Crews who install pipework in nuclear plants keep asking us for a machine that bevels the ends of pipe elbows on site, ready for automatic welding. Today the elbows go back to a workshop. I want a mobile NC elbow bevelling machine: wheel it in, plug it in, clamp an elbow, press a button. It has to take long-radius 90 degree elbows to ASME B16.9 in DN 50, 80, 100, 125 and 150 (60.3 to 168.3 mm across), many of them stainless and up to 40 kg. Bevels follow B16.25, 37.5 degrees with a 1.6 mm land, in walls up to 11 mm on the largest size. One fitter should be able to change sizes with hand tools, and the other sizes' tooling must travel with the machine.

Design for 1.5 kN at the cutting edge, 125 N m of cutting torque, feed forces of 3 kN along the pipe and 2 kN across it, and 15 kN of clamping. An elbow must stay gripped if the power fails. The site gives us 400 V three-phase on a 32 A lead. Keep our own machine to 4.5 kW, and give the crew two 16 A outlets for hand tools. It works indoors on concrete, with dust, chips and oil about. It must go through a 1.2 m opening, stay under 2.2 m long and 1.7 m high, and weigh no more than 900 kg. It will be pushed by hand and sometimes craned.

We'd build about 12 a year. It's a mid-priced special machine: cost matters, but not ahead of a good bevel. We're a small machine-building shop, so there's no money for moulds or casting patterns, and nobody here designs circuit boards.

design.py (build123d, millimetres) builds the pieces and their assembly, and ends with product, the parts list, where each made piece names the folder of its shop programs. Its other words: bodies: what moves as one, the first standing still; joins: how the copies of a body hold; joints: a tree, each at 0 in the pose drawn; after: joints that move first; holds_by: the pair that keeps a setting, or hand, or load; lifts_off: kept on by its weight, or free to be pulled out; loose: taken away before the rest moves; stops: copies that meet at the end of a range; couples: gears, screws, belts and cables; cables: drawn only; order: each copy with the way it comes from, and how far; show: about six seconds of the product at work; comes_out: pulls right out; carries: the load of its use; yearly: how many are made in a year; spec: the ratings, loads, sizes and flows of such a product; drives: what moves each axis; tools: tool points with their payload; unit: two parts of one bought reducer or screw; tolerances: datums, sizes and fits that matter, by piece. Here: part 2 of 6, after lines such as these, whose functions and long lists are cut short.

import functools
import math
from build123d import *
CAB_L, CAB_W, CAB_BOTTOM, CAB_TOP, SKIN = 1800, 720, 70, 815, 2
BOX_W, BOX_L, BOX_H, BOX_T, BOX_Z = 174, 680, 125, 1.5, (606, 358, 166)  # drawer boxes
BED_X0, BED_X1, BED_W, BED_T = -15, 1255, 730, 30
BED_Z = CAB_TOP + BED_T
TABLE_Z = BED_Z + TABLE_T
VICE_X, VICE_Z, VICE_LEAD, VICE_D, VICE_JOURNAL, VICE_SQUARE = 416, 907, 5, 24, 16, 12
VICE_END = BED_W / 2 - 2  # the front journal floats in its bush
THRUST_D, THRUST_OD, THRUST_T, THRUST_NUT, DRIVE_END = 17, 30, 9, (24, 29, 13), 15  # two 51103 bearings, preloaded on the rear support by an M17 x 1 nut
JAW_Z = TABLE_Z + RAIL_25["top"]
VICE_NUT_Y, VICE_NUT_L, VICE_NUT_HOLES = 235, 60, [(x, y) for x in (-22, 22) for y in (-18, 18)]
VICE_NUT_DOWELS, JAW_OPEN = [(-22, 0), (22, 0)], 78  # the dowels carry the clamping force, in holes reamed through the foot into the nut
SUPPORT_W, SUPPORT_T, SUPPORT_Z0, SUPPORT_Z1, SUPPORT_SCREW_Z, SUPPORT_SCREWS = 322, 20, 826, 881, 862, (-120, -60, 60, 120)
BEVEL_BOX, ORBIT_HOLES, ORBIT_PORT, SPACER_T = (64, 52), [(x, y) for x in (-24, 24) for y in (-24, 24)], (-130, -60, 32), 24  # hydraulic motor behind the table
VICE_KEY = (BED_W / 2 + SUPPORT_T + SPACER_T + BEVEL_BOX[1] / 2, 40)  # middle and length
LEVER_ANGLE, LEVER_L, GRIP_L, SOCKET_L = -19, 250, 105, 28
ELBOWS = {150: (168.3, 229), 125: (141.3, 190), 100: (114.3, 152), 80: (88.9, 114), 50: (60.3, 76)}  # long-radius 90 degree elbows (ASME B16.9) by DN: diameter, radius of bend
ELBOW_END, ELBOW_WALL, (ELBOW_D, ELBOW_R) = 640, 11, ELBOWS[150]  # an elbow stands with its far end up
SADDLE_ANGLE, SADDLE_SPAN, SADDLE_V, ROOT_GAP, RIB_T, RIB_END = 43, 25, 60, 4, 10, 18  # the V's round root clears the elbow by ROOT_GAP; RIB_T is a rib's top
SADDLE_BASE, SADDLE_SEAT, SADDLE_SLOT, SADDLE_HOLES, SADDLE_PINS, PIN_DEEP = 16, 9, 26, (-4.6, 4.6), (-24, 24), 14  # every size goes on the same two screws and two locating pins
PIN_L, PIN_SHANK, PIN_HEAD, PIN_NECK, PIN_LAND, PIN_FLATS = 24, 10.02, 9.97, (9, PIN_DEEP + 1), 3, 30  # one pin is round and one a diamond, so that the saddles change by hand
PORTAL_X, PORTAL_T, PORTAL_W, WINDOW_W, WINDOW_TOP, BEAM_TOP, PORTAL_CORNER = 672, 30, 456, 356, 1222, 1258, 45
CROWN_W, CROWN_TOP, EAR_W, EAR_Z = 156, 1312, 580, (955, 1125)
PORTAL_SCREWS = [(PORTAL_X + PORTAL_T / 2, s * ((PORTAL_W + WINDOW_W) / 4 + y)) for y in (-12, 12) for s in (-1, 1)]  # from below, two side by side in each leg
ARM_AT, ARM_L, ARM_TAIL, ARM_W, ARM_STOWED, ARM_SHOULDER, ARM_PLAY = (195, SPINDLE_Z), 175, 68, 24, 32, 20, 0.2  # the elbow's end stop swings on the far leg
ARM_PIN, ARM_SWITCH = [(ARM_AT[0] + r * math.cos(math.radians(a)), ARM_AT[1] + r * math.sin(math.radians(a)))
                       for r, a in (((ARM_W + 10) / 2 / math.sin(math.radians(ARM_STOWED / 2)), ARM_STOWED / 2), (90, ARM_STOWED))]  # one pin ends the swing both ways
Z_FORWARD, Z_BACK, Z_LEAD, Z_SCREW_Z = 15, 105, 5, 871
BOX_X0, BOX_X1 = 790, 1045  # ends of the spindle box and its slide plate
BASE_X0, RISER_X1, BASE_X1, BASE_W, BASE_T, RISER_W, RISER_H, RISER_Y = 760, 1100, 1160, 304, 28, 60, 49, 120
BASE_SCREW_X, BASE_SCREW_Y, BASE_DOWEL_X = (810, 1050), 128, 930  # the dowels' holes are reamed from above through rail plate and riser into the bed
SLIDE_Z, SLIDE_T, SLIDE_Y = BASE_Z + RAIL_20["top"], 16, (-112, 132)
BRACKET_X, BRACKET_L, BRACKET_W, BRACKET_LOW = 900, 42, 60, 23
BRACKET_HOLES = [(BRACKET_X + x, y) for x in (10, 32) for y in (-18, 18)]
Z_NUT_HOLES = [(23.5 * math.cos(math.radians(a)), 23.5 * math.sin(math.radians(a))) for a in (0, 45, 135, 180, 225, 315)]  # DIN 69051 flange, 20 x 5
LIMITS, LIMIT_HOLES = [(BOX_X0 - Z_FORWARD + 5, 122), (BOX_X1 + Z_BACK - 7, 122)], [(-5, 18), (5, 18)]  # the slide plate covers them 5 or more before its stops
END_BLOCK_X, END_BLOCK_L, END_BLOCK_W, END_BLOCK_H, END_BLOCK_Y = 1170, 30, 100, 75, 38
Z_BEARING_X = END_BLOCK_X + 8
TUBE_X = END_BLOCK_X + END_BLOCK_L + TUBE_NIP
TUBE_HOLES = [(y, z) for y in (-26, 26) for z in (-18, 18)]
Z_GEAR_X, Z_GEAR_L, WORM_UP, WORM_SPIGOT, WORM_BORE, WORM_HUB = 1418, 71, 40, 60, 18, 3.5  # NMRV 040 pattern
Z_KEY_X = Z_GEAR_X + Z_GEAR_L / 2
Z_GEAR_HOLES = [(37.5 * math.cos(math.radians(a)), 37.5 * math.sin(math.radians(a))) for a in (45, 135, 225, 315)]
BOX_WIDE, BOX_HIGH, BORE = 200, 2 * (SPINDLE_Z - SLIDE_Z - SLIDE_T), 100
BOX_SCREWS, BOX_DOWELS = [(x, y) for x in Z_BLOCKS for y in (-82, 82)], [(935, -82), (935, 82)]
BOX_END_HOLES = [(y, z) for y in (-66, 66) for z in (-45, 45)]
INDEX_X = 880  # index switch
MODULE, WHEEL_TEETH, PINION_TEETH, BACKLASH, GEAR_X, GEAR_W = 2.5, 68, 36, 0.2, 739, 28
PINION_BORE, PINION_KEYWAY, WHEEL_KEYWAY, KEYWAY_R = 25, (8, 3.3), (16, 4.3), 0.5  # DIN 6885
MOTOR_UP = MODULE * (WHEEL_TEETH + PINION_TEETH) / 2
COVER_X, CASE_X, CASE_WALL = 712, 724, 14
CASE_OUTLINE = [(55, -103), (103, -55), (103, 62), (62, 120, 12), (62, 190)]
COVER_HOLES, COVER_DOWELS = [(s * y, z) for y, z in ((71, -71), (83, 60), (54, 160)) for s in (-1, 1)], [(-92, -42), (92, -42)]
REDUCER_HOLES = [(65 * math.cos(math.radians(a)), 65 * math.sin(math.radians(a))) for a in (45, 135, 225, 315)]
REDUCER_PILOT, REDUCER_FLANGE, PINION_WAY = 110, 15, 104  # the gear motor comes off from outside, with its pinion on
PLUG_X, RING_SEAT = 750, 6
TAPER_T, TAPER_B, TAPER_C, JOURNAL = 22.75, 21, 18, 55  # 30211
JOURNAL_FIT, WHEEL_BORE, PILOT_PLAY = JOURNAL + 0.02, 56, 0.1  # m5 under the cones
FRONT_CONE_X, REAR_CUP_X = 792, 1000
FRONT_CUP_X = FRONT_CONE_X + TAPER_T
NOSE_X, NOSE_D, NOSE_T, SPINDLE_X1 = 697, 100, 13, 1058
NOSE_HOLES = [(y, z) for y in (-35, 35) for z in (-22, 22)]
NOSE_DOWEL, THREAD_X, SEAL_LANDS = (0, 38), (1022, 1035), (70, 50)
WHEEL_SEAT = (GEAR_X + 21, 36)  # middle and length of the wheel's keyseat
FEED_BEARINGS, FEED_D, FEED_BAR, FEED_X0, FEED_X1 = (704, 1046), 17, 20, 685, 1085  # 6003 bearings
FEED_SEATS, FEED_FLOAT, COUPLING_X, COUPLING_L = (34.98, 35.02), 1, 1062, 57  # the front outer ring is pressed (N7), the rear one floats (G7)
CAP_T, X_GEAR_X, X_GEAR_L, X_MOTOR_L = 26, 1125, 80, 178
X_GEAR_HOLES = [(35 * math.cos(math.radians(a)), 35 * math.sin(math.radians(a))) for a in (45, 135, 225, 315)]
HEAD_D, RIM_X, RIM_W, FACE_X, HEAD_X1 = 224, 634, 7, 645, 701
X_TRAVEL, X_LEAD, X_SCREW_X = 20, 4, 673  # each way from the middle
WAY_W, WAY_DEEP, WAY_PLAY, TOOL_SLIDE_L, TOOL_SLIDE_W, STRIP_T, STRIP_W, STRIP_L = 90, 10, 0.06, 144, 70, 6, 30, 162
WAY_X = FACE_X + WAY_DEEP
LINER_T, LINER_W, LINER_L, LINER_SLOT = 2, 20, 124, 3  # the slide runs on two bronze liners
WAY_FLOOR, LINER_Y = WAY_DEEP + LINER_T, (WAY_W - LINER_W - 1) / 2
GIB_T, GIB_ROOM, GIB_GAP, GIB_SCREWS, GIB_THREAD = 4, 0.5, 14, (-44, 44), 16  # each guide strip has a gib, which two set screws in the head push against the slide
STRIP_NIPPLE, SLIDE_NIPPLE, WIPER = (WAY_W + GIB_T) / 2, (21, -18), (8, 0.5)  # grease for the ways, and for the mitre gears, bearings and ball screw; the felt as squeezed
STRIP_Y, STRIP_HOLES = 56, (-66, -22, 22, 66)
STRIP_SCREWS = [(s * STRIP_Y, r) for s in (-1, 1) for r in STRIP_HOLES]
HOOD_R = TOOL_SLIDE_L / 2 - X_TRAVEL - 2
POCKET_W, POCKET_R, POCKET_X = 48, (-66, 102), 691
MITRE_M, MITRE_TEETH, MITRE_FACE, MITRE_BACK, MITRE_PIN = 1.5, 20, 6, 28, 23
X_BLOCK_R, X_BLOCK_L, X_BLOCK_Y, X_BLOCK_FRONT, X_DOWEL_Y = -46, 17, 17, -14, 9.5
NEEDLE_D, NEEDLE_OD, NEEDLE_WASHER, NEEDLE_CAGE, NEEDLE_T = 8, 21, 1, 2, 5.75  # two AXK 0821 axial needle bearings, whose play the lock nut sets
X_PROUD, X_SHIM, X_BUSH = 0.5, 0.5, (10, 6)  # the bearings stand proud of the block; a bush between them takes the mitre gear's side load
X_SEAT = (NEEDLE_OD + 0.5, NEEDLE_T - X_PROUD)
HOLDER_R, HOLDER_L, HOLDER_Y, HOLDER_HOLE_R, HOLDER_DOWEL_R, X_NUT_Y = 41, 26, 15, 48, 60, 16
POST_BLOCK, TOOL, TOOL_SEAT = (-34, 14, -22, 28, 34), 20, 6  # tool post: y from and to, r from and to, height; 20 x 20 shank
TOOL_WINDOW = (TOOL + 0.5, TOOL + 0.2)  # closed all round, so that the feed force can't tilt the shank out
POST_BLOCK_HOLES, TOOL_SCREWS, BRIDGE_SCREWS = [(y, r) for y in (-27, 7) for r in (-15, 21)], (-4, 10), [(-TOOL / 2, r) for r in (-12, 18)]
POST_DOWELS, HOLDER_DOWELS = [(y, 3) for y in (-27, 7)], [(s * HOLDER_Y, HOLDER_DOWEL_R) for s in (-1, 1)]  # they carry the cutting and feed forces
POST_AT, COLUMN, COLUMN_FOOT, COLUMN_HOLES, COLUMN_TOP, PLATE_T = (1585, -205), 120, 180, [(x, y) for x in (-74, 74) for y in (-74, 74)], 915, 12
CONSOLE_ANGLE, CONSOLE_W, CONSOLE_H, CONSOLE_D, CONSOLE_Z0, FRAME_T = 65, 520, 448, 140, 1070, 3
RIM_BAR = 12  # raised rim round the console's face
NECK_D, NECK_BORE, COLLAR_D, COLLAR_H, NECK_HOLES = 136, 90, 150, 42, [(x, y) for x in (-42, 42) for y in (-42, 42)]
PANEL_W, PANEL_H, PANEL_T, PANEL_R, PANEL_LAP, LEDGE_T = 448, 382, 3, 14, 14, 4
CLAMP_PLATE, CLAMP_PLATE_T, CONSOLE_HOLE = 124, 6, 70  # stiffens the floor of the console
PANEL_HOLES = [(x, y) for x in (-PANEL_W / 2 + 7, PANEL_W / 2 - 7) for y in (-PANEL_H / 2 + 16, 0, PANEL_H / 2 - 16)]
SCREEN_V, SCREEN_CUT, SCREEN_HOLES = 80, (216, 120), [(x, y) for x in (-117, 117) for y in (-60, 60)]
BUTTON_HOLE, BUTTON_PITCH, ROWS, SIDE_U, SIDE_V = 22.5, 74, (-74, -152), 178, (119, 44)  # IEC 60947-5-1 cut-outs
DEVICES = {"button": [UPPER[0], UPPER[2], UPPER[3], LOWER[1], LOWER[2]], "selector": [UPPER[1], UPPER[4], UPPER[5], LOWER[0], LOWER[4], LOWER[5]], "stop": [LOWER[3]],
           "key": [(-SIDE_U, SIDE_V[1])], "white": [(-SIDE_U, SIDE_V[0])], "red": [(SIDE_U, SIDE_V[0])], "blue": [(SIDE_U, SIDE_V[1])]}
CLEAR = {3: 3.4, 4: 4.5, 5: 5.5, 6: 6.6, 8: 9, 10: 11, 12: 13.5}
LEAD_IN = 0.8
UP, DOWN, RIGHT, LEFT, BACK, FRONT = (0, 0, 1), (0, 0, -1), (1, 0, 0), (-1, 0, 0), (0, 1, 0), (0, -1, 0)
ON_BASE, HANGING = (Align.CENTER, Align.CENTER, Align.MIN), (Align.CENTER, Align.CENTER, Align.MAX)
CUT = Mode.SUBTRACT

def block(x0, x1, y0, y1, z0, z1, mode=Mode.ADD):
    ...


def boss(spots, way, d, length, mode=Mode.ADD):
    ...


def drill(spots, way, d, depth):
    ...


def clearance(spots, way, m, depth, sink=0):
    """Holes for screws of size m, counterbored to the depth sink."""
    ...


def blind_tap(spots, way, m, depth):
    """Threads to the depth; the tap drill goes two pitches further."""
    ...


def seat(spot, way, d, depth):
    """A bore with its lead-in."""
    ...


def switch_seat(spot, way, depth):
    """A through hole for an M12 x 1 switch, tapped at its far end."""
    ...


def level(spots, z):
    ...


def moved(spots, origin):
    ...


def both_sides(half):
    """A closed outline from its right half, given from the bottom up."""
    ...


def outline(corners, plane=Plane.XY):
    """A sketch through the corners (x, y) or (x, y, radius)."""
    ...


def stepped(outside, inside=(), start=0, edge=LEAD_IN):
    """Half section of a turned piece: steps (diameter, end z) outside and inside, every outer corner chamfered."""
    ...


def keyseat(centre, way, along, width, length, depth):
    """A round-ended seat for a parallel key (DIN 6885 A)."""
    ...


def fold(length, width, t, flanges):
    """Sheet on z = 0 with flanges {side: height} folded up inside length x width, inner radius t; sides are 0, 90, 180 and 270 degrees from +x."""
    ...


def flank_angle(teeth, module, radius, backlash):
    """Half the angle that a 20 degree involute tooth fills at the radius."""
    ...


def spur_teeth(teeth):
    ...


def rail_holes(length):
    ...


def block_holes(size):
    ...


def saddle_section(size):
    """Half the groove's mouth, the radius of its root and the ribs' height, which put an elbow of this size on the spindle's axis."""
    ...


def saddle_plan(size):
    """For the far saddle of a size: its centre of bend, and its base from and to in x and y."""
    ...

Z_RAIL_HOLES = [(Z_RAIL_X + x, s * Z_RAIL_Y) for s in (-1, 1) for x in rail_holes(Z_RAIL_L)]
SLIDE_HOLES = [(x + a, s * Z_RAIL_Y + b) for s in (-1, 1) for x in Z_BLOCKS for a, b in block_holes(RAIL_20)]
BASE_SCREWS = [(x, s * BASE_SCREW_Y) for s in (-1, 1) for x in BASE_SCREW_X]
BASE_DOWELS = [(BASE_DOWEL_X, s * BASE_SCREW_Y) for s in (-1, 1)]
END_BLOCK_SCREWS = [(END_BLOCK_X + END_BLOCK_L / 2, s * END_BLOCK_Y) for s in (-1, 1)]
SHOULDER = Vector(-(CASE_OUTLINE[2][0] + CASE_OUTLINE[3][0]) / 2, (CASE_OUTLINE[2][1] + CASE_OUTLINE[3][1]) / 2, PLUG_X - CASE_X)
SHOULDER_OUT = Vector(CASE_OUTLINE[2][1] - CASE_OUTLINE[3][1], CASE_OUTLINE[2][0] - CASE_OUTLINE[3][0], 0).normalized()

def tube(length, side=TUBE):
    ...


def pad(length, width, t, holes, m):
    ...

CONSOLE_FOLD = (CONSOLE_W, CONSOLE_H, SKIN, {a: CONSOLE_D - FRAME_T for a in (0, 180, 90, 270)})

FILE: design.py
def make_saddle(size=150, hand=1):
    """Two curved ribs take the elbow in a 60 degree V with a round root; the origin lies between the dowels, +y toward the centre of bend. The smaller sizes reach toward the head
    on a base, and are handed (1 far, -1 near). At 15 kN and a friction of 0.1 the four flanks hold 1170 N m about DN 150's centre of bend; the feed asks 940."""
    bend, (groove, root, height), ((x, y), (x0, x1, y0, y1)) = ELBOWS[size][1], saddle_section(size), saddle_plan(size)
    w, spread, centre = groove + RIB_T, math.tan(math.radians(SADDLE_SPAN / 2)), (hand * x, y)
    vee = [(-groove, height), (0, height - groove / math.tan(math.radians(SADDLE_V / 2)), root), (groove, height)]
    ends = both_sides([(spread * (bend + w), -bend - w - 1), (min(RIB_END, 0.9 * spread * (bend - w)), -0.9 * (bend - w))])
    axis = Axis((*centre, 0), UP)
    with BuildPart() as part:
        for section, mode in ((both_sides([(w, 0), (w, height)]), Mode.ADD), (vee, CUT)):
            revolve(outline(section, Plane.YZ).translate((hand * x, y - bend, 0)).rotate(axis, -SADDLE_SPAN), axis, 2 * SADDLE_SPAN, mode=mode)
        extrude(outline(moved(ends, centre)), amount=height, mode=Mode.INTERSECT)
        if bend < ELBOW_R:
            extrude(outline([(hand * x0, y0, 5), (hand * x1, y0, 5), (hand * x1, y1, 20), (hand * x0, y1, 5)]), amount=SADDLE_BASE)
        spots = [(ELBOW_R * math.sin(math.radians(a)), ELBOW_R * (1 - math.cos(math.radians(a)))) for a in SADDLE_HOLES]
        with BuildSketch(Plane.XY.offset(SADDLE_SEAT)) as recess:  # for the screws' heads
            with Locations((0, spots[1][1])):
                SlotCenterToCenter(2 * spots[1][0], SADDLE_SLOT)
        extrude(recess.sketch, amount=height, mode=CUT)
        clearance(level(spots, 0), UP, 12, SADDLE_SEAT)
        drill([(0, r, 0) for r in SADDLE_PINS], UP, 10, 11)
    return part.part


def make_portal():
    w, ear, inner = PORTAL_W / 2, EAR_W / 2, WINDOW_W / 2
    half = [(inner, WINDOW_TOP, 12), (inner, BED_Z), (w, BED_Z), (w, EAR_Z[0], 12), (ear, EAR_Z[0], 6), (ear, EAR_Z[1], 6), (w, EAR_Z[1], 36),
            (w, BEAM_TOP - PORTAL_CORNER, 20), (w - PORTAL_CORNER, BEAM_TOP, 20), (CROWN_W / 2, BEAM_TOP, 40), (CROWN_W / 2, CROWN_TOP, 6)]
    with BuildPart() as part:
        extrude(outline(both_sides([(y, z - BED_Z, *r) for y, z, *r in half])), amount=PORTAL_T)
        blind_tap([(y, 0, x - PORTAL_X) for x, y in PORTAL_SCREWS], BACK, 12, 24)
        pivot, pin, switch = moved([ARM_AT, ARM_PIN, ARM_SWITCH], (0, -BED_Z))
        blind_tap([(*pivot, 0)], UP, 10, 19)
        drill([(*pin, 0)], UP, 10, 20)
        drill([(*switch, 0)], UP, 12, PORTAL_T)  # M12 x 1 right through, so that the nut locks the switch against the plate
    return part.part


def make_stop_arm():
    """Swung down, its face lies where the elbow's end belongs. With the jaws a little open the elbow lies on the saddles' lower ribs, and its weight
    slides it against the arm, square to the spindle and with no hand on it. Stowed, the arm leans back past its pivot, and covers the arm switch."""
    thick = PORTAL_X - ELBOW_END
    with BuildPart() as part:
        with BuildSketch():
            with Locations(((ARM_L - ARM_TAIL) / 2, 0)):
                SlotCenterToCenter(ARM_L + ARM_TAIL, ARM_W)
        extrude(amount=thick)
        drill([(0, 0, 0)], UP, 12.1, thick)
        drill([(0, 0, ARM_SHOULDER - ARM_PLAY)], UP, 19, thick)
    return part.part


# ================================================================ Axial slide
def make_riser():
    y = BASE_SCREW_Y - RISER_Y
    with BuildPart() as part:
        block(BASE_X0, RISER_X1, -RISER_W / 2, RISER_W / 2, 0, RISER_H)
        clearance([(x, y, RISER_H) for x in BASE_SCREW_X], DOWN, 10, RISER_H)
        drill([(BASE_DOWEL_X, y, RISER_H)], DOWN, 10, RISER_H)
    return part.part


def make_rail_plate():
    with BuildPart() as part:
        with BuildSketch():
            with Locations(((BASE_X0 + BASE_X1) / 2, 0)):
                RectangleRounded(BASE_X1 - BASE_X0, BASE_W, 3)
            with Locations((BRACKET_X + (BRACKET_L + Z_BACK - Z_FORWARD) / 2, 0)):  # the slot's ends stop the nut bracket
                RectangleRounded(BRACKET_L + Z_BACK + Z_FORWARD, BRACKET_W + 24, 11, mode=CUT)
            with Locations((BASE_X0, 0)):  # room for the head's rim when the slide is back
                RectangleRounded(2 * (HEAD_X1 + Z_BACK + 6 - BASE_X0), BRACKET_W + 24, 11, mode=CUT)
        extrude(amount=BASE_T)
        clearance(level(BASE_SCREWS, BASE_T), DOWN, 10, BASE_T, sink=11)
        drill(level(BASE_DOWELS, BASE_T), DOWN, 10, BASE_T)
        blind_tap(level(Z_RAIL_HOLES, BASE_T), DOWN, 5, 13)
        blind_tap(level([p for at in LIMITS for p in moved(LIMIT_HOLES, at)], BASE_T), DOWN, 3, 8)
    return part.part


def make_slide_plate():
    with BuildPart() as part:
        extrude(outline([(BOX_X0, SLIDE_Y[0]), (BOX_X1, SLIDE_Y[0]), (BOX_X1, SLIDE_Y[1]), (BOX_X0, SLIDE_Y[1])]), amount=SLIDE_T)
        clearance(level(SLIDE_HOLES, SLIDE_T), DOWN, 5, SLIDE_T, sink=5.5)
        clearance(level(BRACKET_HOLES, SLIDE_T), DOWN, 8, SLIDE_T, sink=8.5)
        drill(level(BOX_SCREWS, SLIDE_T), DOWN, 10, SLIDE_T)
        drill(level(BOX_DOWELS, SLIDE_T), DOWN, 8, SLIDE_T)
    return part.part


def make_nut_bracket():
    top = SLIDE_Z - Z_SCREW_Z
    with BuildPart() as part:
        block(-BRACKET_W / 2, BRACKET_W / 2, -BRACKET_LOW, top, 0, BRACKET_L)
        seat((0, 0, BRACKET_L), DOWN, 36, BRACKET_L)
        blind_tap(level(Z_NUT_HOLES, BRACKET_L), DOWN, 6, 13)
        blind_tap([(y, top, x - BRACKET_X) for x, y in BRACKET_HOLES], FRONT, 8, 16)
    return part.part


def make_end_block():
    low = BED_Z - Z_SCREW_Z
    with BuildPart() as part:
        block(-END_BLOCK_W / 2, END_BLOCK_W / 2, low, low + END_BLOCK_H, 0, END_BLOCK_L)
        seat((0, 0, END_BLOCK_L), DOWN, 32, END_BLOCK_X + END_BLOCK_L - Z_BEARING_X)
        drill([(0, 0, 0)], UP, 27, END_BLOCK_L)
        clearance(level(TUBE_HOLES, END_BLOCK_L), DOWN, 5, END_BLOCK_L)
        clearance([(y, low + END_BLOCK_H, x - END_BLOCK_X) for x, y in END_BLOCK_SCREWS], FRONT, 10, END_BLOCK_H, sink=11)
    return part.part


def make_torque_tube():
    """Clamps the outer rings of the screw's bearings with its spigot, and carries the worm gear motor in line with them."""
    length = Z_GEAR_X - TUBE_X
    with BuildPart() as part:
        revolve(stepped([(31.96, 0), (76, 10), (44, length - 12), (92, length)], [(27, 14), (22, length - WORM_HUB - 1), (WORM_SPIGOT, length)], start=Z_BEARING_X + 18 - TUBE_X), Axis.Z)
        block(-45, 45, BED_Z + 1 - Z_SCREW_Z, -45, -1, 11, CUT)  # the flat clears the bed
        drill(level(TUBE_HOLES, 0), UP, 5, 10)
        clearance(level(Z_GEAR_HOLES, length - 12), UP, 6, 12)
    return part.part


# ================================================================ Spindle
def make_spindle_box():
    length = BOX_X1 - BOX_X0
    with BuildPart() as part:
        Box(BOX_WIDE, BOX_HIGH, length, align=ON_BASE)
        seat((0, 0, 0), UP, BORE, length)
        seat((0, 0, length), DOWN, BORE, LEAD_IN)
        blind_tap(level(BOX_END_HOLES, 0), UP, 8, 18)
        blind_tap(level(BOX_END_HOLES, length), DOWN, 8, 18)
        clearance([(y, BOX_HIGH / 2, x - BOX_X0) for x, y in BOX_SCREWS], FRONT, 10, BOX_HIGH, sink=17)
        drill([(y, -BOX_HIGH / 2, x - BOX_X0) for x, y in BOX_DOWELS], BACK, 8, 16)
        switch_seat((BOX_WIDE / 2, 0, INDEX_X - BOX_X0), LEFT, (BOX_WIDE - BORE) / 2 + 1)
    return part.part


def make_cup_spacer():
    length = REAR_CUP_X - FRONT_CUP_X
    with BuildPart() as part:
        revolve(stepped([(BORE - 0.2, length)], [(86, length)]), Axis.Z)
        drill([(BORE / 2, 0, INDEX_X - FRONT_CUP_X)], LEFT, 14, BORE / 2)
    return part.part


def make_cup_ring():
    """Pilots the gear case on the spindle box, and clamps the front cup. Shims here take up what the lengths of cups and spacer stray; they are not drawn"""
    length = FRONT_CUP_X - TAPER_C - BOX_X0 + RING_SEAT
    with BuildPart() as part:
        revolve(stepped([(BORE - 0.04, length)], [(93, length)], edge=0.5), Axis.Z)
    return part.part


def make_gear_case():
    length = BOX_X0 - CASE_X
    with BuildPart() as part:
        extrude(outline(both_sides(CASE_OUTLINE)), amount=length)
        with BuildSketch() as room:
            Circle(91)
            with Locations((0, MOTOR_UP / 2)):
                SlotCenterToCenter(MOTOR_UP, PINION_WAY, rotation=90)
        extrude(amount=length - CASE_WALL, mode=CUT)
        drill([(0, 0, 0)], UP, 93, length)
        seat((0, 0, length), DOWN, BORE, RING_SEAT)
        drill([(0, MOTOR_UP, length)], DOWN, PINION_WAY, CASE_WALL)
        seat((0, MOTOR_UP, length), DOWN, REDUCER_PILOT, 5)
        clearance(level(BOX_END_HOLES, length), DOWN, 8, CASE_WALL)
        blind_tap(level(moved(REDUCER_HOLES, (0, MOTOR_UP)), length), DOWN, 8, 18)
        drill(level(COVER_DOWELS, 0), UP, 6, 10)
        drill(level(COVER_HOLES, 0), UP, 6, 16)
        drill(level(COVER_HOLES, 0), UP, 5, length)
        drill([SHOULDER], -SHOULDER_OUT, 8, 12)  # grease filler
        drill([SHOULDER], -SHOULDER_OUT, 6.75, 36)
    return part.part


def make_gear_cover():
    t = CASE_X - COVER_X
    with BuildPart() as part:
        extrude(outline(both_sides(CASE_OUTLINE)), amount=t)
        seat((0, 0, t), DOWN, 90, 10)
        drill([(0, 0, 0)], UP, 72, t)
        clearance(level(COVER_HOLES, t), DOWN, 6, t)
        drill(level(COVER_DOWELS, t), DOWN, 6, t)  # the dowels centre the seal
    return part.part


def make_spindle():
    z = lambda x: x - NOSE_X
    outside = [(NOSE_D - PILOT_PLAY, NOSE_T), (67, NOSE_T + 4), (SEAL_LANDS[0], z(GEAR_X)), (WHEEL_BORE - 0.04, z(FRONT_CONE_X - 4)), (53, z(FRONT_CONE_X)), (JOURNAL_FIT, z(FRONT_CUP_X + 1)), (53, z(REAR_CUP_X)),
               (JOURNAL_FIT, z(THREAD_X[0] - 4)), (52, z(THREAD_X[0])), (JOURNAL, z(THREAD_X[1])), (47, z(THREAD_X[1] + 4)), (SEAL_LANDS[1], z(SPINDLE_X1))]  # the rear journal ends in M55 x 2
    with BuildPart() as part:
        revolve(stepped(outside, [(FEED_SEATS[0], z(FEED_BEARINGS[0] + 10)), (25, z(FEED_BEARINGS[1] - FEED_FLOAT)), (FEED_SEATS[1], z(SPINDLE_X1))]), Axis.Z)
        drill(level(NOSE_HOLES, 0), UP, 10, NOSE_T)
        drill([(*NOSE_DOWEL, 0)], UP, 6, NOSE_T)
        keyseat((0, WHEEL_BORE / 2, z(WHEEL_SEAT[0])), FRONT, UP, 16, WHEEL_SEAT[1], 6)
        keyseat((0, 53 / 2, z(INDEX_X)), FRONT, UP, 16, 25, 4)  # the index switch sees this pocket once a turn
    return part.part


def keyed_bore(bore, width, depth):
    seat((0, 0, 0), UP, bore, GEAR_W)
    seat((0, 0, GEAR_W), DOWN, bore, LEAD_IN)
    with BuildSketch() as keyway:
        RectangleRounded(bore / 2 + depth, width, KEYWAY_R, align=(Align.MIN, Align.CENTER))
    extrude(keyway.sketch, amount=GEAR_W, mode=CUT)


def make_spindle_wheel():
    with BuildPart() as part:
        extrude(spur_teeth(WHEEL_TEETH), amount=GEAR_W)
        keyed_bore(WHEEL_BORE, *WHEEL_KEYWAY)
    return part.part


def make_pinion():
    with BuildPart() as part:
        extrude(spur_teeth(PINION_TEETH), amount=GEAR_W)
        keyed_bore(PINION_BORE, *PINION_KEYWAY)
    return part.part


def make_wheel_spacer():
    length = FRONT_CONE_X - GEAR_X - GEAR_W
    with BuildPart() as part:
        revolve(stepped([(66, length)], [(WHEEL_BORE + 0.1, length)]), Axis.Z)
    return part.part


def make_pinion_washer():
    with BuildPart() as part:
        Cylinder(18, 3, align=ON_BASE)
        clearance([(0, 0, 0)], UP, 8, 3)
    return part.part


def make_rear_cap():
    with BuildPart() as part:
        with BuildSketch():
            RectangleRounded(160, 116, 12)
        extrude(amount=CAP_T)
        boss([(0, 0, 0)], DOWN, BORE - PILOT_PLAY, BOX_X1 - REAR_CUP_X - TAPER_C)  # pilots the cap and clamps the rear cup
        drill([(0, 0, 0)], DOWN, 93, 40)
        seat((0, 0, 0), UP, 72, 8)
        drill([(0, 0, 0)], UP, 54, CAP_T)
        clearance(level(BOX_END_HOLES, CAP_T), DOWN, 8, CAP_T)
        blind_tap(level(X_GEAR_HOLES, CAP_T), DOWN, 5, 10)
    return part.part


def make_coupling_housing():
    length = X_GEAR_X - BOX_X1 - CAP_T
    with BuildPart() as part:
        with BuildSketch():
            RectangleRounded(66, 66, 6)
        extrude(amount=length)
        boss([(0, 0, 0)], DOWN, 53.96, 3)
        seat((0, 0, length), DOWN, 50, length + 3)
        clearance(level(X_GEAR_HOLES, length), DOWN, 5, length)
        drill([(33, 12, COUPLING_X + COUPLING_L - 7 - BOX_X1 - CAP_T)], LEFT, 9, 16)  # way in for the key, in line with the coupling's rear clamp screw
    return part.part


def make_feed_shaft():
    z = lambda x: x - FEED_X0
    with BuildPart() as part:
        revolve(stepped([(7.98, z(X_SCREW_X + MITRE_BACK)), (FEED_D, z(FEED_BEARINGS[0] + 10)), (FEED_BAR, z(FEED_BEARINGS[1])), (FEED_D, z(SPINDLE_X1 + 2)), (14, z(FEED_X1))], edge=0.5), Axis.Z)
        for x in (FEED_BEARINGS[0] - 1.1, FEED_BEARINGS[1] + 10):  # DIN 471 grooves
            revolve(outline([(8.1, z(x)), (9, z(x)), (9, z(x) + 1.1), (8.1, z(x) + 1.1)], Plane.XZ), Axis.Z, mode=CUT)
        drill([(0, 4, z(X_SCREW_X + MITRE_PIN))], FRONT, 3, 8)  # for the mitre gear's pin
    return part.part


# ================================================================ Head: z is measured back from its face
def make_head():
    back, floor = HEAD_X1 - FACE_X, POCKET_X - FACE_X
    with BuildPart() as part:
        revolve(stepped([(HEAD_D, back)], [(HEAD_D - 2 * RIM_W, 0), (36, NOSE_X - FACE_X), (NOSE_D, back)], start=RIM_X - FACE_X), Axis.Z)
        with BuildSketch():
            RectangleRounded(WAY_W + 2 * (GIB_T + GIB_ROOM), TOOL_SLIDE_L + 2 * X_TRAVEL, 9)
        extrude(amount=WAY_FLOOR, mode=CUT)
        with BuildSketch():
            with Locations((0, sum(POCKET_R) / 2)):
                RectangleRounded(POCKET_W, POCKET_R[1] - POCKET_R[0], 9)
        extrude(amount=floor, mode=CUT)
        clearance(level(NOSE_HOLES, WAY_FLOOR), UP, 10, back - WAY_FLOOR, sink=12)
        for s in (-1, 1):
            wall = WAY_W / 2 + GIB_T + GIB_ROOM
            drill([(s * wall, r, WAY_FLOOR / 2) for r in GIB_SCREWS], (s, 0, 0), 5, GIB_THREAD)
            clearance([(s * (wall + GIB_THREAD), r, WAY_FLOOR / 2) for r in GIB_SCREWS], (s, 0, 0), 5, HEAD_D / 2)
        drill(level([NOSE_DOWEL] + [(s * X_DOWEL_Y, X_BLOCK_R + X_BLOCK_L / 2) for s in (-1, 1)], floor), UP, 6, back - floor)
        drill(level(STRIP_SCREWS, 0), UP, 6, 13)
        drill(level(STRIP_SCREWS, 0), UP, 5, back)
        drill([(s * X_BLOCK_Y, X_BLOCK_R + X_BLOCK_L / 2, floor) for s in (-1, 1)], UP, 5, back - floor)
    return part.part


def make_tool_slide():
    w, l = (WAY_W - WAY_PLAY) / 2, TOOL_SLIDE_L / 2
    with BuildPart() as part:
        extrude(outline(both_sides([(w, -l, 10), (w, l, 10)]), Plane.XY.offset(WAY_PLAY)), amount=WAY_DEEP - WAY_PLAY)
        block(-TOOL_SLIDE_W / 2, TOOL_SLIDE_W / 2, -l, l, 0.5 - STRIP_T, WAY_PLAY)
        clearance([(s * HOLDER_Y, HOLDER_HOLE_R, 0.5 - STRIP_T) for s in (-1, 1)], UP, 6, 20, sink=7)
        drill(level(POST_BLOCK_HOLES + [SLIDE_NIPPLE], 0.5 - STRIP_T), UP, 6, 20)
        drill(level(POST_DOWELS + HOLDER_DOWELS, 0.5 - STRIP_T), UP, 8, 20)
    return part.part


def make_way_liner():
    """Bonded to the back of the slide and then ground with it, so that LINER_T includes the bond line; its slots are open toward the gib, and carry the grease in."""
    with BuildPart() as part:
        with BuildSketch():
            RectangleRounded(LINER_W, LINER_L, 2)
            with Locations((LINER_W / 2, 0)):
                with GridLocations(0, X_TRAVEL, 1, 3):
                    SlotOverall(1.4 * LINER_W, LINER_SLOT, mode=CUT)
        extrude(amount=LINER_T)
    return part.part


def make_guide_strip():
    inner = TOOL_SLIDE_W / 2 + 0.5 - STRIP_Y
    with BuildPart() as part:
        extrude(outline([(inner, -STRIP_L / 2, 2), (inner + STRIP_W, -STRIP_L / 2, 2), (inner + STRIP_W, STRIP_L / 2, 2), (inner, STRIP_L / 2, 2)]), amount=STRIP_T)
        for s in (-1, 1):
            block(WAY_W / 2 - STRIP_Y, WAY_W / 2 + GIB_T - STRIP_Y, s * GIB_GAP / 2, s * STRIP_L / 2, STRIP_T, STRIP_T + WAY_FLOOR - GIB_ROOM)
        drill([(STRIP_NIPPLE - STRIP_Y, 0, 0)], UP, 6, STRIP_T)
        clearance([(0, r, STRIP_T) for r in STRIP_HOLES], DOWN, 6, STRIP_T)
    return part.part


def make_chip_hood():
    with BuildPart() as part:
        with BuildSketch():
            Circle(HEAD_D / 2 - RIM_W - 0.3)
            with Locations((0, HOOD_R)):
                Rectangle(2 * STRIP_Y + 19, HEAD_D, align=(Align.CENTER, Align.MIN), mode=Mode.INTERSECT)
        extrude(amount=BOX_T)
        clearance([(s * STRIP_Y, STRIP_HOLES[-1], 0) for s in (-1, 1)], UP, 6, BOX_T)
    return part.part


def make_screw_block():
    """Carries the radial screw's bush in a web, and a thrust bearing on each face of it; x runs across the head, y back along the spindle, z along the screw."""
    front, back = X_BLOCK_FRONT, POCKET_X - X_SCREW_X
    with BuildPart() as part:
        block(-23, 23, front, back, 0, X_BLOCK_L)
        drill([(0, 0, 0)], UP, *X_SEAT)
        drill([(0, 0, X_BLOCK_L)], DOWN, *X_SEAT)
        drill([(0, 0, 0)], UP, X_BUSH[0], X_BLOCK_L)
        clearance([(s * X_BLOCK_Y, front, X_BLOCK_L / 2) for s in (-1, 1)], BACK, 5, back - front, sink=7.5)
        drill([(s * X_DOWEL_Y, back, X_BLOCK_L / 2) for s in (-1, 1)], FRONT, 6, 5.5)
    return part.part


def make_nut_holder():
    with BuildPart() as part:
        block(-21, 21, WAY_X - X_SCREW_X, 15, 0, HOLDER_L)
        seat((0, 0, HOLDER_L), DOWN, 22, HOLDER_L)
        blind_tap([(s * X_NUT_Y, 0, HOLDER_L) for s in (-1, 1)], DOWN, 4, 10)
        blind_tap([(s * HOLDER_Y, WAY_X - X_SCREW_X, HOLDER_HOLE_R - HOLDER_R) for s in (-1, 1)], BACK, 6, 10)
        drill([(y, WAY_X - X_SCREW_X, r - HOLDER_R) for y, r in HOLDER_DOWELS], BACK, 8, 7.5)
    return part.part


def make_tool_post():
    y0, y1, r0, r1, height = POST_BLOCK
    with BuildPart() as part:
        block(y0, y1, r0, r1, -height, 0)
        block(-TOOL, TOOL_WINDOW[0] - TOOL, r0, r1, -TOOL_SEAT, -TOOL_SEAT - TOOL_WINDOW[1], CUT)
        clearance(level(POST_BLOCK_HOLES, -height), UP, 6, height, sink=11)
        drill([(y1, r, -TOOL_SEAT - TOOL / 2) for r in TOOL_SCREWS], LEFT, 8, y1)
        drill(level(BRIDGE_SCREWS, -height), UP, 8, height - TOOL_SEAT - TOOL)
        drill(level(POST_DOWELS, 0), DOWN, 8, 7.5)
    return part.part


# ================================================================ Post and console
def make_post_foot():
    with BuildPart() as part:
        pad(COLUMN_FOOT, COLUMN_FOOT, PLATE_T, COLUMN_HOLES, CLEAR[10])
        drill([(0, 0, 0)], UP, 80, PLATE_T)
    return part.part


def make_post_tube():
    with BuildPart() as part:
        tube(COLUMN_TOP - CAB_TOP - PLATE_T, COLUMN)
    return part.part


def make_post_cap():
    with BuildPart() as part:
        pad(COLUMN + 12, COLUMN + 12, PLATE_T, [(0, 0)], 80)
    return part.part


def make_post_neck():
    height = CONSOLE_Z0 - COLUMN_TOP - PLATE_T
    with BuildPart() as part:
        revolve(stepped([(COLUMN, 14), (NECK_D, height - COLLAR_H), (COLLAR_D, height)], [(NECK_BORE, height)], edge=2), Axis.Z)
        blind_tap(level(NECK_HOLES, height), DOWN, 8, 17)
    return part.part


def make_console_case():
    with BuildPart() as part:
        fold(*CONSOLE_FOLD)
        drill([(0, -CONSOLE_H / 2, CONSOLE_D / 2)], BACK, CONSOLE_HOLE, SKIN)
        clearance([(x, -CONSOLE_H / 2, CONSOLE_D / 2 + z) for x, z in NECK_HOLES], BACK, 8, SKIN)
    return part.part


def make_clamp_plate():
    with BuildPart() as part:
        pad(CLAMP_PLATE, CLAMP_PLATE, CLAMP_PLATE_T, NECK_HOLES, CLEAR[8])
        drill([(0, 0, 0)], UP, CONSOLE_HOLE, CLAMP_PLATE_T)
    return part.part

def make_console_frame():
    with BuildPart() as part:
        with BuildSketch():
            RectangleRounded(CONSOLE_W, CONSOLE_H, 3)
            RectangleRounded(PANEL_W + 4, PANEL_H + 4, PANEL_R + 2, mode=CUT)
        extrude(amount=FRAME_T)
    return part.part


def make_console_rim(length):
    with BuildPart() as part:
        Box(length, RIM_BAR, RIM_BAR, align=ON_BASE)
    return part.part


def make_panel_ledge():
    with BuildPart() as part:
        with BuildSketch():
            RectangleRounded(PANEL_W + 2 * PANEL_LAP, PANEL_H + 2 * PANEL_LAP, 10)
            RectangleRounded(PANEL_W - 2 * PANEL_LAP, PANEL_H - 2 * PANEL_LAP, 10, mode=CUT)
        extrude(amount=LEDGE_T)
        drill(level(PANEL_HOLES, 0), UP, 4, LEDGE_T)
    return part.part


def make_console_panel():
    with BuildPart() as part:
        with BuildSketch():
            RectangleRounded(PANEL_W, PANEL_H, PANEL_R)
            with Locations((0, SCREEN_V)):
                RectangleRounded(*SCREEN_CUT, 2, mode=CUT)
        extrude(amount=PANEL_T)
        drill(level([p for spots in DEVICES.values() for p in spots], 0), UP, BUTTON_HOLE, PANEL_T)
        clearance(level(PANEL_HOLES + moved(SCREEN_HOLES, (0, SCREEN_V)), 0), UP, 4, PANEL_T)
    return part.part


# ================================================================ Bought parts, drawn to their catalogue sizes
@functools.cache
def make_screw(standard):
    kind, size = standard.split(" M")
    d, length = (float(v) for v in size.split("x"))
    key = {3: 2.5, 4: 3, 5: 4, 6: 5, 8: 6, 10: 8, 12: 10}[d]
    with BuildPart() as part:
        revolve(outline([(0, -length), (d / 2 - 0.6, -length), (d / 2, 0.6 - length), (d / 2, 0), (0, 0)], Plane.XZ), Axis.Z)
        if kind == "ISO4762":
            r, top = {3: 5.5, 4: 7, 5: 8.5, 6: 10, 8: 13, 10: 16, 12: 18}[d] / 2, d
            revolve(outline([(0, 0), (r, 0), (r, 0.9 * d), (0.9 * r, d), (0, d)], Plane.XZ), Axis.Z)
        elif kind == "ISO7380":
            r, top, key = {3: 5.7, 4: 7.6, 5: 9.5, 6: 10.5, 8: 14}[d] / 2, 0.55 * d, 0.62 * d
            revolve(outline([(0, 0), (r, 0), (r, 0.15 * top), (0.85 * r, 0.55 * top), (0.48 * r, top), (0, top)], Plane.XZ), Axis.Z)
        elif kind == "ISO4017":
            top, key = 0.64 * d, 0
            with BuildSketch():
                RegularPolygon(0.8 * d, 6, major_radius=False)
            extrude(amount=top)
        else:
            top, key = 0, d / 2
        if key:
            with BuildSketch(Plane.XY.offset(top)):
                RegularPolygon(key / 2, 6, major_radius=False)
            extrude(amount=-0.55 * (top or d), mode=CUT)
    return part.part


def make_ring(bore, outside, width):
    with BuildPart() as part:
        Cylinder(outside / 2, width, align=ON_BASE)
        drill([(0, 0, 0)], UP, bore, width)
    return part.part


def make_bearing_ring(bore, outside, width, inner):
    split, land = bore + 0.32 * (outside - bore), bore + 0.7 * (outside - bore)
    with BuildPart() as part:
        if inner:
            revolve(stepped([(split, width)], [(bore, width)], edge=0.3), Axis.Z)
        else:
            revolve(stepped([(outside, width)], [(land, 0.4), (split + 0.1, width - 0.4), (land, width)], edge=0.3), Axis.Z)
    return part.part


def make_dowel(d, length):
    with BuildPart() as part:
        revolve(stepped([(d, length)], edge=0.6), Axis.Z)
    return part.part


def make_locating_pin(diamond=False):
    """The p6 shank is pressed in, and the head is a slip fit. A diamond's two lands face along y, across the line of the pins."""
    with BuildPart() as part:
        revolve(stepped([(PIN_SHANK, PIN_DEEP), PIN_NECK, (PIN_HEAD, PIN_L)], edge=0.6), Axis.Z)
        if diamond:
            slope = math.tan(math.radians(PIN_FLATS))
            tip = (math.sqrt(PIN_HEAD ** 2 - PIN_LAND ** 2) + PIN_LAND / slope) / 2
            with BuildSketch(Plane.XY.offset(PIN_DEEP)) as flats:
                Circle(PIN_HEAD)
                Polygon((0, -tip), (slope * tip, 0), (0, tip), (-slope * tip, 0), align=None, mode=CUT)
            extrude(flats.sketch, amount=PIN_L - PIN_DEEP, mode=CUT)
    return part.part


def make_key(width, height, length, square_end=False):
    with BuildPart() as part:
        with BuildSketch():
            SlotOverall(length, width)
            if square_end:
                Rectangle(length / 2, width, align=(Align.MIN, Align.CENTER))
        extrude(amount=height)
        chamfer(part.edges().group_by(Axis.Z)[-1], 0.3)
    return part.part


def make_step_key():
    """5 wide in the shaft, 6 wide in the sleeve and the hub."""
    with BuildPart() as part:
        for width, z, height in ((5, 0, 3), (6, 3, 4.6)):
            with BuildSketch(Plane.XY.offset(z)):
                SlotCenterToCenter(15, width)
            extrude(amount=height)
    return part.part


def make_hex_nut(d, flats, height):
    with BuildPart() as part:
        with BuildSketch():
            RegularPolygon(flats / 2, 6, major_radius=False)
            Circle(d / 2, mode=CUT)
        extrude(amount=height)
    return part.part


def make_slotted_nut(d, outside, height):
    with BuildPart() as part:
        revolve(outline([(d / 2, 0), (0.43 * outside, 0), (outside / 2, 0.3 * height), (outside / 2, height), (d / 2, height)], Plane.XZ), Axis.Z)
        with PolarLocations(outside / 2, 4):
            Box(0.08 * outside, 0.1 * outside + 1, height, align=ON_BASE, mode=CUT)
    return part.part


def make_shaft_nut(d, flats, outside, height):
    """A square bearing nut with a turned nose; its brass-padded set screw is drawn as one with it"""
    with BuildPart() as part:
        Cylinder(outside / 2, height, align=ON_BASE)
        Box(flats, flats, height, align=ON_BASE, mode=Mode.INTERSECT)
        with BuildSketch(Plane.XY):
            Circle(outside / 2)
            Circle(d / 2 + 3, mode=CUT)
        extrude(amount=1.5, mode=CUT)
        drill([(0, 0, 0)], UP, d, height)
        drill([(flats / 2, 0, 0.6 * height)], LEFT, 2, 1.5)
    return part.part


def make_thrust_washer(on_shaft):
    """Half of a 51103, whose housing washer has its back on z = 0; the shaft washer is drawn with the envelope of balls and cage"""
    with BuildPart() as part:
        if on_shaft:
            revolve(stepped([(THRUST_OD - 1, 5.8), (THRUST_OD - 0.2, THRUST_T)], [(THRUST_D + 1, 5.8), (THRUST_D, THRUST_T)], start=3.23, edge=0.3), Axis.Z)
        else:
            revolve(stepped([(THRUST_OD, 3.2)], [(THRUST_D + 1, 3.2)], edge=0.3), Axis.Z)
    return part.part


def make_needle_washer(on_shaft):
    """Half of an AXK 0821, whose AS housing washer has its back on z = 0; the LS shaft washer is drawn with the envelope of needles and cage"""
    cage = NEEDLE_WASHER + NEEDLE_CAGE
    with BuildPart() as part:
        if on_shaft:
            revolve(stepped([(NEEDLE_OD - 0.2, cage), (NEEDLE_OD, NEEDLE_T)], [(NEEDLE_D + 0.1, cage), (NEEDLE_D, NEEDLE_T)], start=NEEDLE_WASHER + 0.03, edge=0.3), Axis.Z)
        else:
            revolve(stepped([(NEEDLE_OD, NEEDLE_WASHER)], [(NEEDLE_D + 0.1, NEEDLE_WASHER)], edge=0.1), Axis.Z)
    return part.part


def make_shoulder_screw():  # ISO 7379, 12 x 20 with M10
    with BuildPart() as part:
        revolve(stepped([(10, -3), (7.9, 0), (12, ARM_SHOULDER), (18, ARM_SHOULDER + 8)], start=-16, edge=0.3), Axis.Z)
        with BuildSketch(Plane.XY.offset(ARM_SHOULDER + 8)):
            RegularPolygon(3, 6, major_radius=False)
        extrude(amount=-4.9, mode=CUT)
    return part.part


def make_spring_pin():  # ISO 8752, 3 x 24, as fitted
    with BuildPart() as part:
        revolve(stepped([(3, 12)], [(1.8, 12)], start=-12, edge=0.2), Axis.Z)
        block(-0.18, 0.18, 0, 2, -12, 12, CUT)
    return part.part


def make_grease_nipple():  # DIN 71412 A, M6
    with BuildPart() as part:
        revolve(outline([(0, -5.5), (2.4, -5.5), (3, -4.9), (3, 3), (2.45, 4.4), (2.45, 5.8), (3.25, 6.8), (3.25, 7.9), (1.6, 10.5), (0, 10.5)], Plane.XZ), Axis.Z)
        with BuildSketch():
            RegularPolygon(3.5, 6, major_radius=False)
        extrude(amount=3)
        drill([(0, 0, -5.5)], UP, 2.5, 8.5)
    return part.part


def make_felt_wiper():
    with BuildPart() as part:
        Box(TOOL_SLIDE_W, *WIPER, align=(Align.CENTER, Align.MIN, Align.MIN))
    return part.part


def make_lock_nut():
    with BuildPart() as part:
        with BuildSketch():
            RegularPolygon(6.5, 6, major_radius=False)
        extrude(amount=6.8)
        revolve(outline([(0, 6.8), (6.1, 6.8), (6.1, 8.3), (5.2, 9.2), (0, 9.2)], Plane.XZ), Axis.Z)
        drill([(0, 0, 0)], UP, 8, 9.2)
    return part.part


EXTERNAL_CIRCLIP_T = 1  # ring thickness
EXTERNAL_CIRCLIP_LUG = 3.8  # height of the lugs, across the ring
EXTERNAL_CIRCLIP_B = 2.3  # ring's width opposite the gap
EXTERNAL_CIRCLIP_HOLE = 1.7  # plier holes
EXTERNAL_CIRCLIP_WIDE = 3.4  # width of a lug, along the ring
EXTERNAL_CIRCLIP_GROOVE = 16.2  # groove diameter
EXTERNAL_CIRCLIP_GAP = 3.3  # gap between the lugs, fitted


def make_external_circlip_ring():
    inner = EXTERNAL_CIRCLIP_GROOVE / 2  # it sits on the groove's floor
    across = EXTERNAL_CIRCLIP_GAP / 2 + EXTERNAL_CIRCLIP_WIDE / 2  # from the middle to a plier hole
    with BuildPart() as ring:
        with BuildSketch() as flat:
            with Locations((0, 0.2 * EXTERNAL_CIRCLIP_B)):
                Circle(inner + 0.8 * EXTERNAL_CIRCLIP_B)  # off centre: the ring thins towards its lugs
            with Locations((-across, -0.6 * inner), (across, -0.6 * inner)):
                Rectangle(EXTERNAL_CIRCLIP_WIDE, inner + EXTERNAL_CIRCLIP_LUG, align=(Align.CENTER, Align.MAX))
            Circle(inner + EXTERNAL_CIRCLIP_LUG, mode=Mode.INTERSECT)
            Circle(inner, mode=Mode.SUBTRACT)
            Rectangle(EXTERNAL_CIRCLIP_GAP, inner + 2 * EXTERNAL_CIRCLIP_LUG, align=(Align.CENTER, Align.MAX), mode=Mode.SUBTRACT)
            fillet(flat.vertices(), 0.15 * EXTERNAL_CIRCLIP_B)
            down = math.sqrt((inner + EXTERNAL_CIRCLIP_LUG - EXTERNAL_CIRCLIP_HOLE) ** 2 - across**2)
            with Locations((-across, -down), (across, -down)):
                Circle(EXTERNAL_CIRCLIP_HOLE / 2, mode=Mode.SUBTRACT)  # for the pliers
        extrude(amount=EXTERNAL_CIRCLIP_T)
    return ring.part


def make_lip_seal(shaft, outside, width):
    a, b = shaft / 2, outside / 2
    with BuildPart() as part:
        revolve(outline([(a + 1, 0), (b, 0), (b, width), (b - 2, width), (b - 2, 2), (a + 3, 2), (a + 3, width - 1), (a, width - 1), (a, width - 3), (a + 1, width - 4)], Plane.XZ), Axis.Z)
    return part.part


def make_taper_cup():
    with BuildPart() as part:
        revolve(outline([(41.2, 0), (BORE / 2, 0, 1.5), (BORE / 2, TAPER_C), (46, TAPER_C)], Plane.XZ), Axis.Z)
    return part.part


def make_taper_cone():  # rollers and cage drawn as their envelope
    low = TAPER_T - TAPER_B
    with BuildPart() as part:
        revolve(outline([(JOURNAL / 2, low), (33, low), (33, low + 1.25), (41.95, low + 1.25), (45.7, 17), (38, 19), (38, TAPER_T), (JOURNAL / 2, TAPER_T, 1.5)], Plane.XZ), Axis.Z)
    return part.part


def rail_section(size, length, play, mode):
    w, n, h = size["w"] / 2 + play, size["waist"] / 2 + play, size["h"]
    half = [(w, -play), (w, 0.45 * h), (n, 0.58 * h), (n, 0.68 * h), (w, 0.8 * h), (w, 0.95 * h + play), (w - 0.05 * h, h + play)]
    extrude(outline(both_sides(half), Plane.YZ), amount=length / 2, both=True, mode=mode)


def make_rail(size, length):
    with BuildPart() as part:
        rail_section(size, length, 0, Mode.ADD)
        spots = [(x, 0, size["h"]) for x in rail_holes(length)]
        drill(spots, DOWN, size["hole"], size["h"])
        drill(spots, DOWN, size["head"], size["sink"])
    return part.part


def return_tubes(size):
    return [(-size["steel"] / 2, s * (size["w"] + size["wide"]) / 4, 0.6 * size["h"]) for s in (-1, 1)]


def make_rail_block(size):
    with BuildPart() as part:
        block(-size["steel"] / 2, size["steel"] / 2, -size["wide"] / 2, size["wide"] / 2, size["gap"], size["top"])
        rail_section(size, size["long"], 0.1, CUT)
        drill(level(block_holes(size), size["top"]), DOWN, size["thread"], size["deep"])
        drill(return_tubes(size), RIGHT, 6, size["steel"])
    return part.part


def make_block_caps(size):
    """The two end caps of a guide block, and the balls' return tubes between them."""
    with BuildPart() as part:
        for s in (-1, 1):
            block(s * size["steel"] / 2, s * size["long"] / 2, 0.5 - size["wide"] / 2, size["wide"] / 2 - 0.5, size["gap"], size["top"] - 1.5)
        chamfer(part.edges().filter_by(Axis.X).group_by(Axis.Z)[-1], 2)
        boss(return_tubes(size), RIGHT, 6, size["steel"])
        rail_section(size, size["long"] + 2, 0.15, CUT)
    return part.part


def make_vice_screw():
    """Tr 24 x 5, right hand toward -z and left hand toward +z, with a 12 mm square in front; behind are a plain journal for the thrust bearings, M17 x 1 and a keyed end."""
    half, nut = BED_W / 2, BED_W / 2 + SUPPORT_T + THRUST_T
    with BuildPart() as part:
        revolve(stepped([(VICE_JOURNAL - 0.04, -VICE_END), (VICE_D, half), (THRUST_D - 0.03, nut - 2), (THRUST_D, nut + THRUST_NUT[2] + 1), (DRIVE_END - 0.02, VICE_KEY[0] + VICE_KEY[1] / 2 + 3)],
                        start=-half - 46, edge=0.3), Axis.Z)
        with Locations((0, 0, -half - SUPPORT_T - 2)):
            with PolarLocations(VICE_SQUARE, 4):
                Box(VICE_SQUARE, VICE_SQUARE, 25, align=HANGING, mode=CUT)
        keyseat((DRIVE_END / 2, 0, VICE_KEY[0]), LEFT, UP, 5, VICE_KEY[1], 3)
    return part.part


def make_vice_nut():
    """It comes without dowel holes: they are drilled and reamed through its jaw's foot."""
    with BuildPart() as part:
        block(-32, 32, -VICE_NUT_L / 2, VICE_NUT_L / 2, TABLE_Z + 2 - VICE_Z, JAW_Z - VICE_Z)
        drill([(0, -VICE_NUT_L / 2, 0)], BACK, VICE_D, VICE_NUT_L)
        drill(level(VICE_NUT_HOLES, JAW_Z - VICE_Z), DOWN, 8, 16)
        drill(level(VICE_NUT_DOWELS, JAW_Z - VICE_Z), DOWN, 10, 14)
    return part.part


def make_flanged_bush():
    with BuildPart() as part:
        revolve(stepped([(24, 0), (18, 16)], [(16, 16)], start=-1, edge=0.2), Axis.Z)
    return part.part


def make_ratchet_socket():
    """It slips onto the screw's square, where a sprung ball keeps it; ball and pawl are not drawn"""
    with BuildPart() as part:
        revolve(stepped([(28, 1), (22, 18), (28, SOCKET_L)], edge=0.4), Axis.Z)
        Box(VICE_SQUARE + 0.06, VICE_SQUARE + 0.06, 24.5, align=ON_BASE, mode=CUT)
    return part.part


def make_ratchet_knob():
    with BuildPart() as part:
        revolve(stepped([(22, 6)], edge=1.5), Axis.Z)
    return part.part


def make_ratchet_lever():
    with BuildPart() as part:
        with BuildSketch(Plane.XY.offset(1.05)):
            Circle(24)
            Polygon((0, -12), (50, -7), (50, 7), (0, 12), align=None)
            Circle(11.05, mode=CUT)
        extrude(amount=16.9)
        boss([(45, 0, 11)], RIGHT, 13, LEVER_L - 55)
    return part.part


def make_ratchet_grip():
    with BuildPart() as part:
        revolve(outline([(6.5, 0), (12, 0), (10.5, 10), (12.5, 55), (11.5, GRIP_L, 5), (0, GRIP_L), (0, GRIP_L - 10), (6.5, GRIP_L - 10)], Plane.XZ), Axis.Z)
    return part.part


def make_orbit_motor():
    """The bevel box, with its hollow output along z, and the motor toward -x."""
    middle = BEVEL_BOX[1] / 2
    with BuildPart() as part:
        with BuildSketch():
            RectangleRounded(BEVEL_BOX[0], BEVEL_BOX[0], 8)
        extrude(amount=BEVEL_BOX[1])
        boss([(-BEVEL_BOX[0] / 2, 0, middle)], LEFT, 50, 16)
        boss([(-48, 0, ORBIT_PORT[2])], LEFT, 84, 118)
        block(ORBIT_PORT[0] - 26, ORBIT_PORT[0] + 26, -44, 0, ORBIT_PORT[2] - 16, ORBIT_PORT[2] + 16)
        boss([(ORBIT_PORT[0] + s * 14, -44, ORBIT_PORT[2]) for s in (-1, 1)], FRONT, 19, -44 - ORBIT_PORT[1])  # G1/4 hose fittings
        drill([(0, 0, 0)], UP, 26.1, BEVEL_BOX[1] - 2)
        drill([(0, 0, middle - 6.03)], UP, 47, 12.06)
        clearance(level(ORBIT_HOLES, 0), UP, 6, BEVEL_BOX[1])
    return part.part


def make_orbit_output():
    middle, end = BEVEL_BOX[1] / 2, BEVEL_BOX[1] - 3
    with BuildPart() as part:
        revolve(stepped([(26, middle - 6), (46, middle + 6), (26, end)], [(DRIVE_END, end)], start=1, edge=0.5), Axis.Z)
        block(0, DRIVE_END / 2 + 2.3, -2.5, 2.5, 1, end, CUT)
    return part.part


def make_axial_screw():
    """20 x 5; z = 0 at the shoulder for the bearing pair, which an M15 x 1 nut clamps."""
    end = Z_GEAR_X + Z_GEAR_L - Z_BEARING_X
    with BuildPart() as part:
        revolve(stepped([(20, 0), (15, 34), (13.98, end)], start=BRACKET_X - Z_FORWARD - 15 - Z_BEARING_X, edge=0.5), Axis.Z)
        keyseat((7, 0, Z_KEY_X - Z_BEARING_X), LEFT, UP, 5, 20, 3)
    return part.part


def make_ball_nut(bore, body, length, flange, flats, thick, holes, m):
    with BuildPart() as part:
        Cylinder(flange / 2, thick, align=ON_BASE)
        Box(flange, flats, thick, align=ON_BASE, mode=Mode.INTERSECT)
        boss([(0, 0, 0)], DOWN, body - 0.02, length - thick)
        drill([(0, 0, thick)], DOWN, bore + 0.1, length)
        clearance(level(holes, 0), UP, m, thick)
    return part.part


def make_radial_screw():
    """12 x 4; z is the radius in the head. The 8 mm end carries the mitre gear, runs in a bush between two thrust bearings, and ends in M8."""
    with BuildPart() as part:
        revolve(stepped([(8, X_BLOCK_R), (NEEDLE_D - 0.03, -12), (12, POCKET_R[1] - 1)], start=X_BLOCK_R - 12, edge=0.5), Axis.Z)
        drill([(0, 4, -MITRE_PIN)], FRONT, 3, 8)
    return part.part


@functools.cache
def make_mitre_gear():
    """Apex at the origin, hub toward +z."""
    pitch, s = MITRE_M * MITRE_TEETH / 2, math.sqrt(0.5)
    cone, virtual = pitch / s, MITRE_TEETH / s
    toe = 1 - MITRE_FACE / cone
    radii = [cone + MITRE_M * k for k in (-1.5, -0.8, -0.3, 0.3, 1)]
    flank = [(r * math.cos(a := flank_angle(virtual, MITRE_M, r, 0.1)) - cone, r * math.sin(a)) for r in radii]
    heel = Plane(origin=(pitch, 0, pitch), x_dir=(s, 0, -s), z_dir=(s, 0, s))
    corners = [heel.from_local_coords(p) for p in flank + [(u, -v) for u, v in reversed(flank)]]
    tooth = Solid.make_loft([Wire.make_polygon([c * k for c in corners]) for k in (toe, 1)], ruled=True)
    r, z = pitch - 1.25 * MITRE_M * s, pitch + 1.25 * MITRE_M * s
    with BuildPart() as part:
        revolve(outline([(4, 12), (r * toe - 0.4, 12), (r * toe - 0.1, z * toe - 0.1), (r + 0.1, z + 0.1), (12, 18.5), (12, MITRE_BACK), (4.4, MITRE_BACK), (4, MITRE_BACK - 0.4)], Plane.XZ), Axis.Z)
        with PolarLocations(0, MITRE_TEETH):
            add(tooth)
        drill([(0, 12, MITRE_PIN)], FRONT, 3, 24)  # drilled with the shaft
    return part.part


def make_bellows_coupling():
    with BuildPart() as part:
        revolve(stepped([(36, 12), (42, 30), (30, 33), (34, 36), (30, 39), (34, 42), (30, 45), (36, COUPLING_L)], [(14, COUPLING_L)], edge=0.5), Axis.Z)
    return part.part
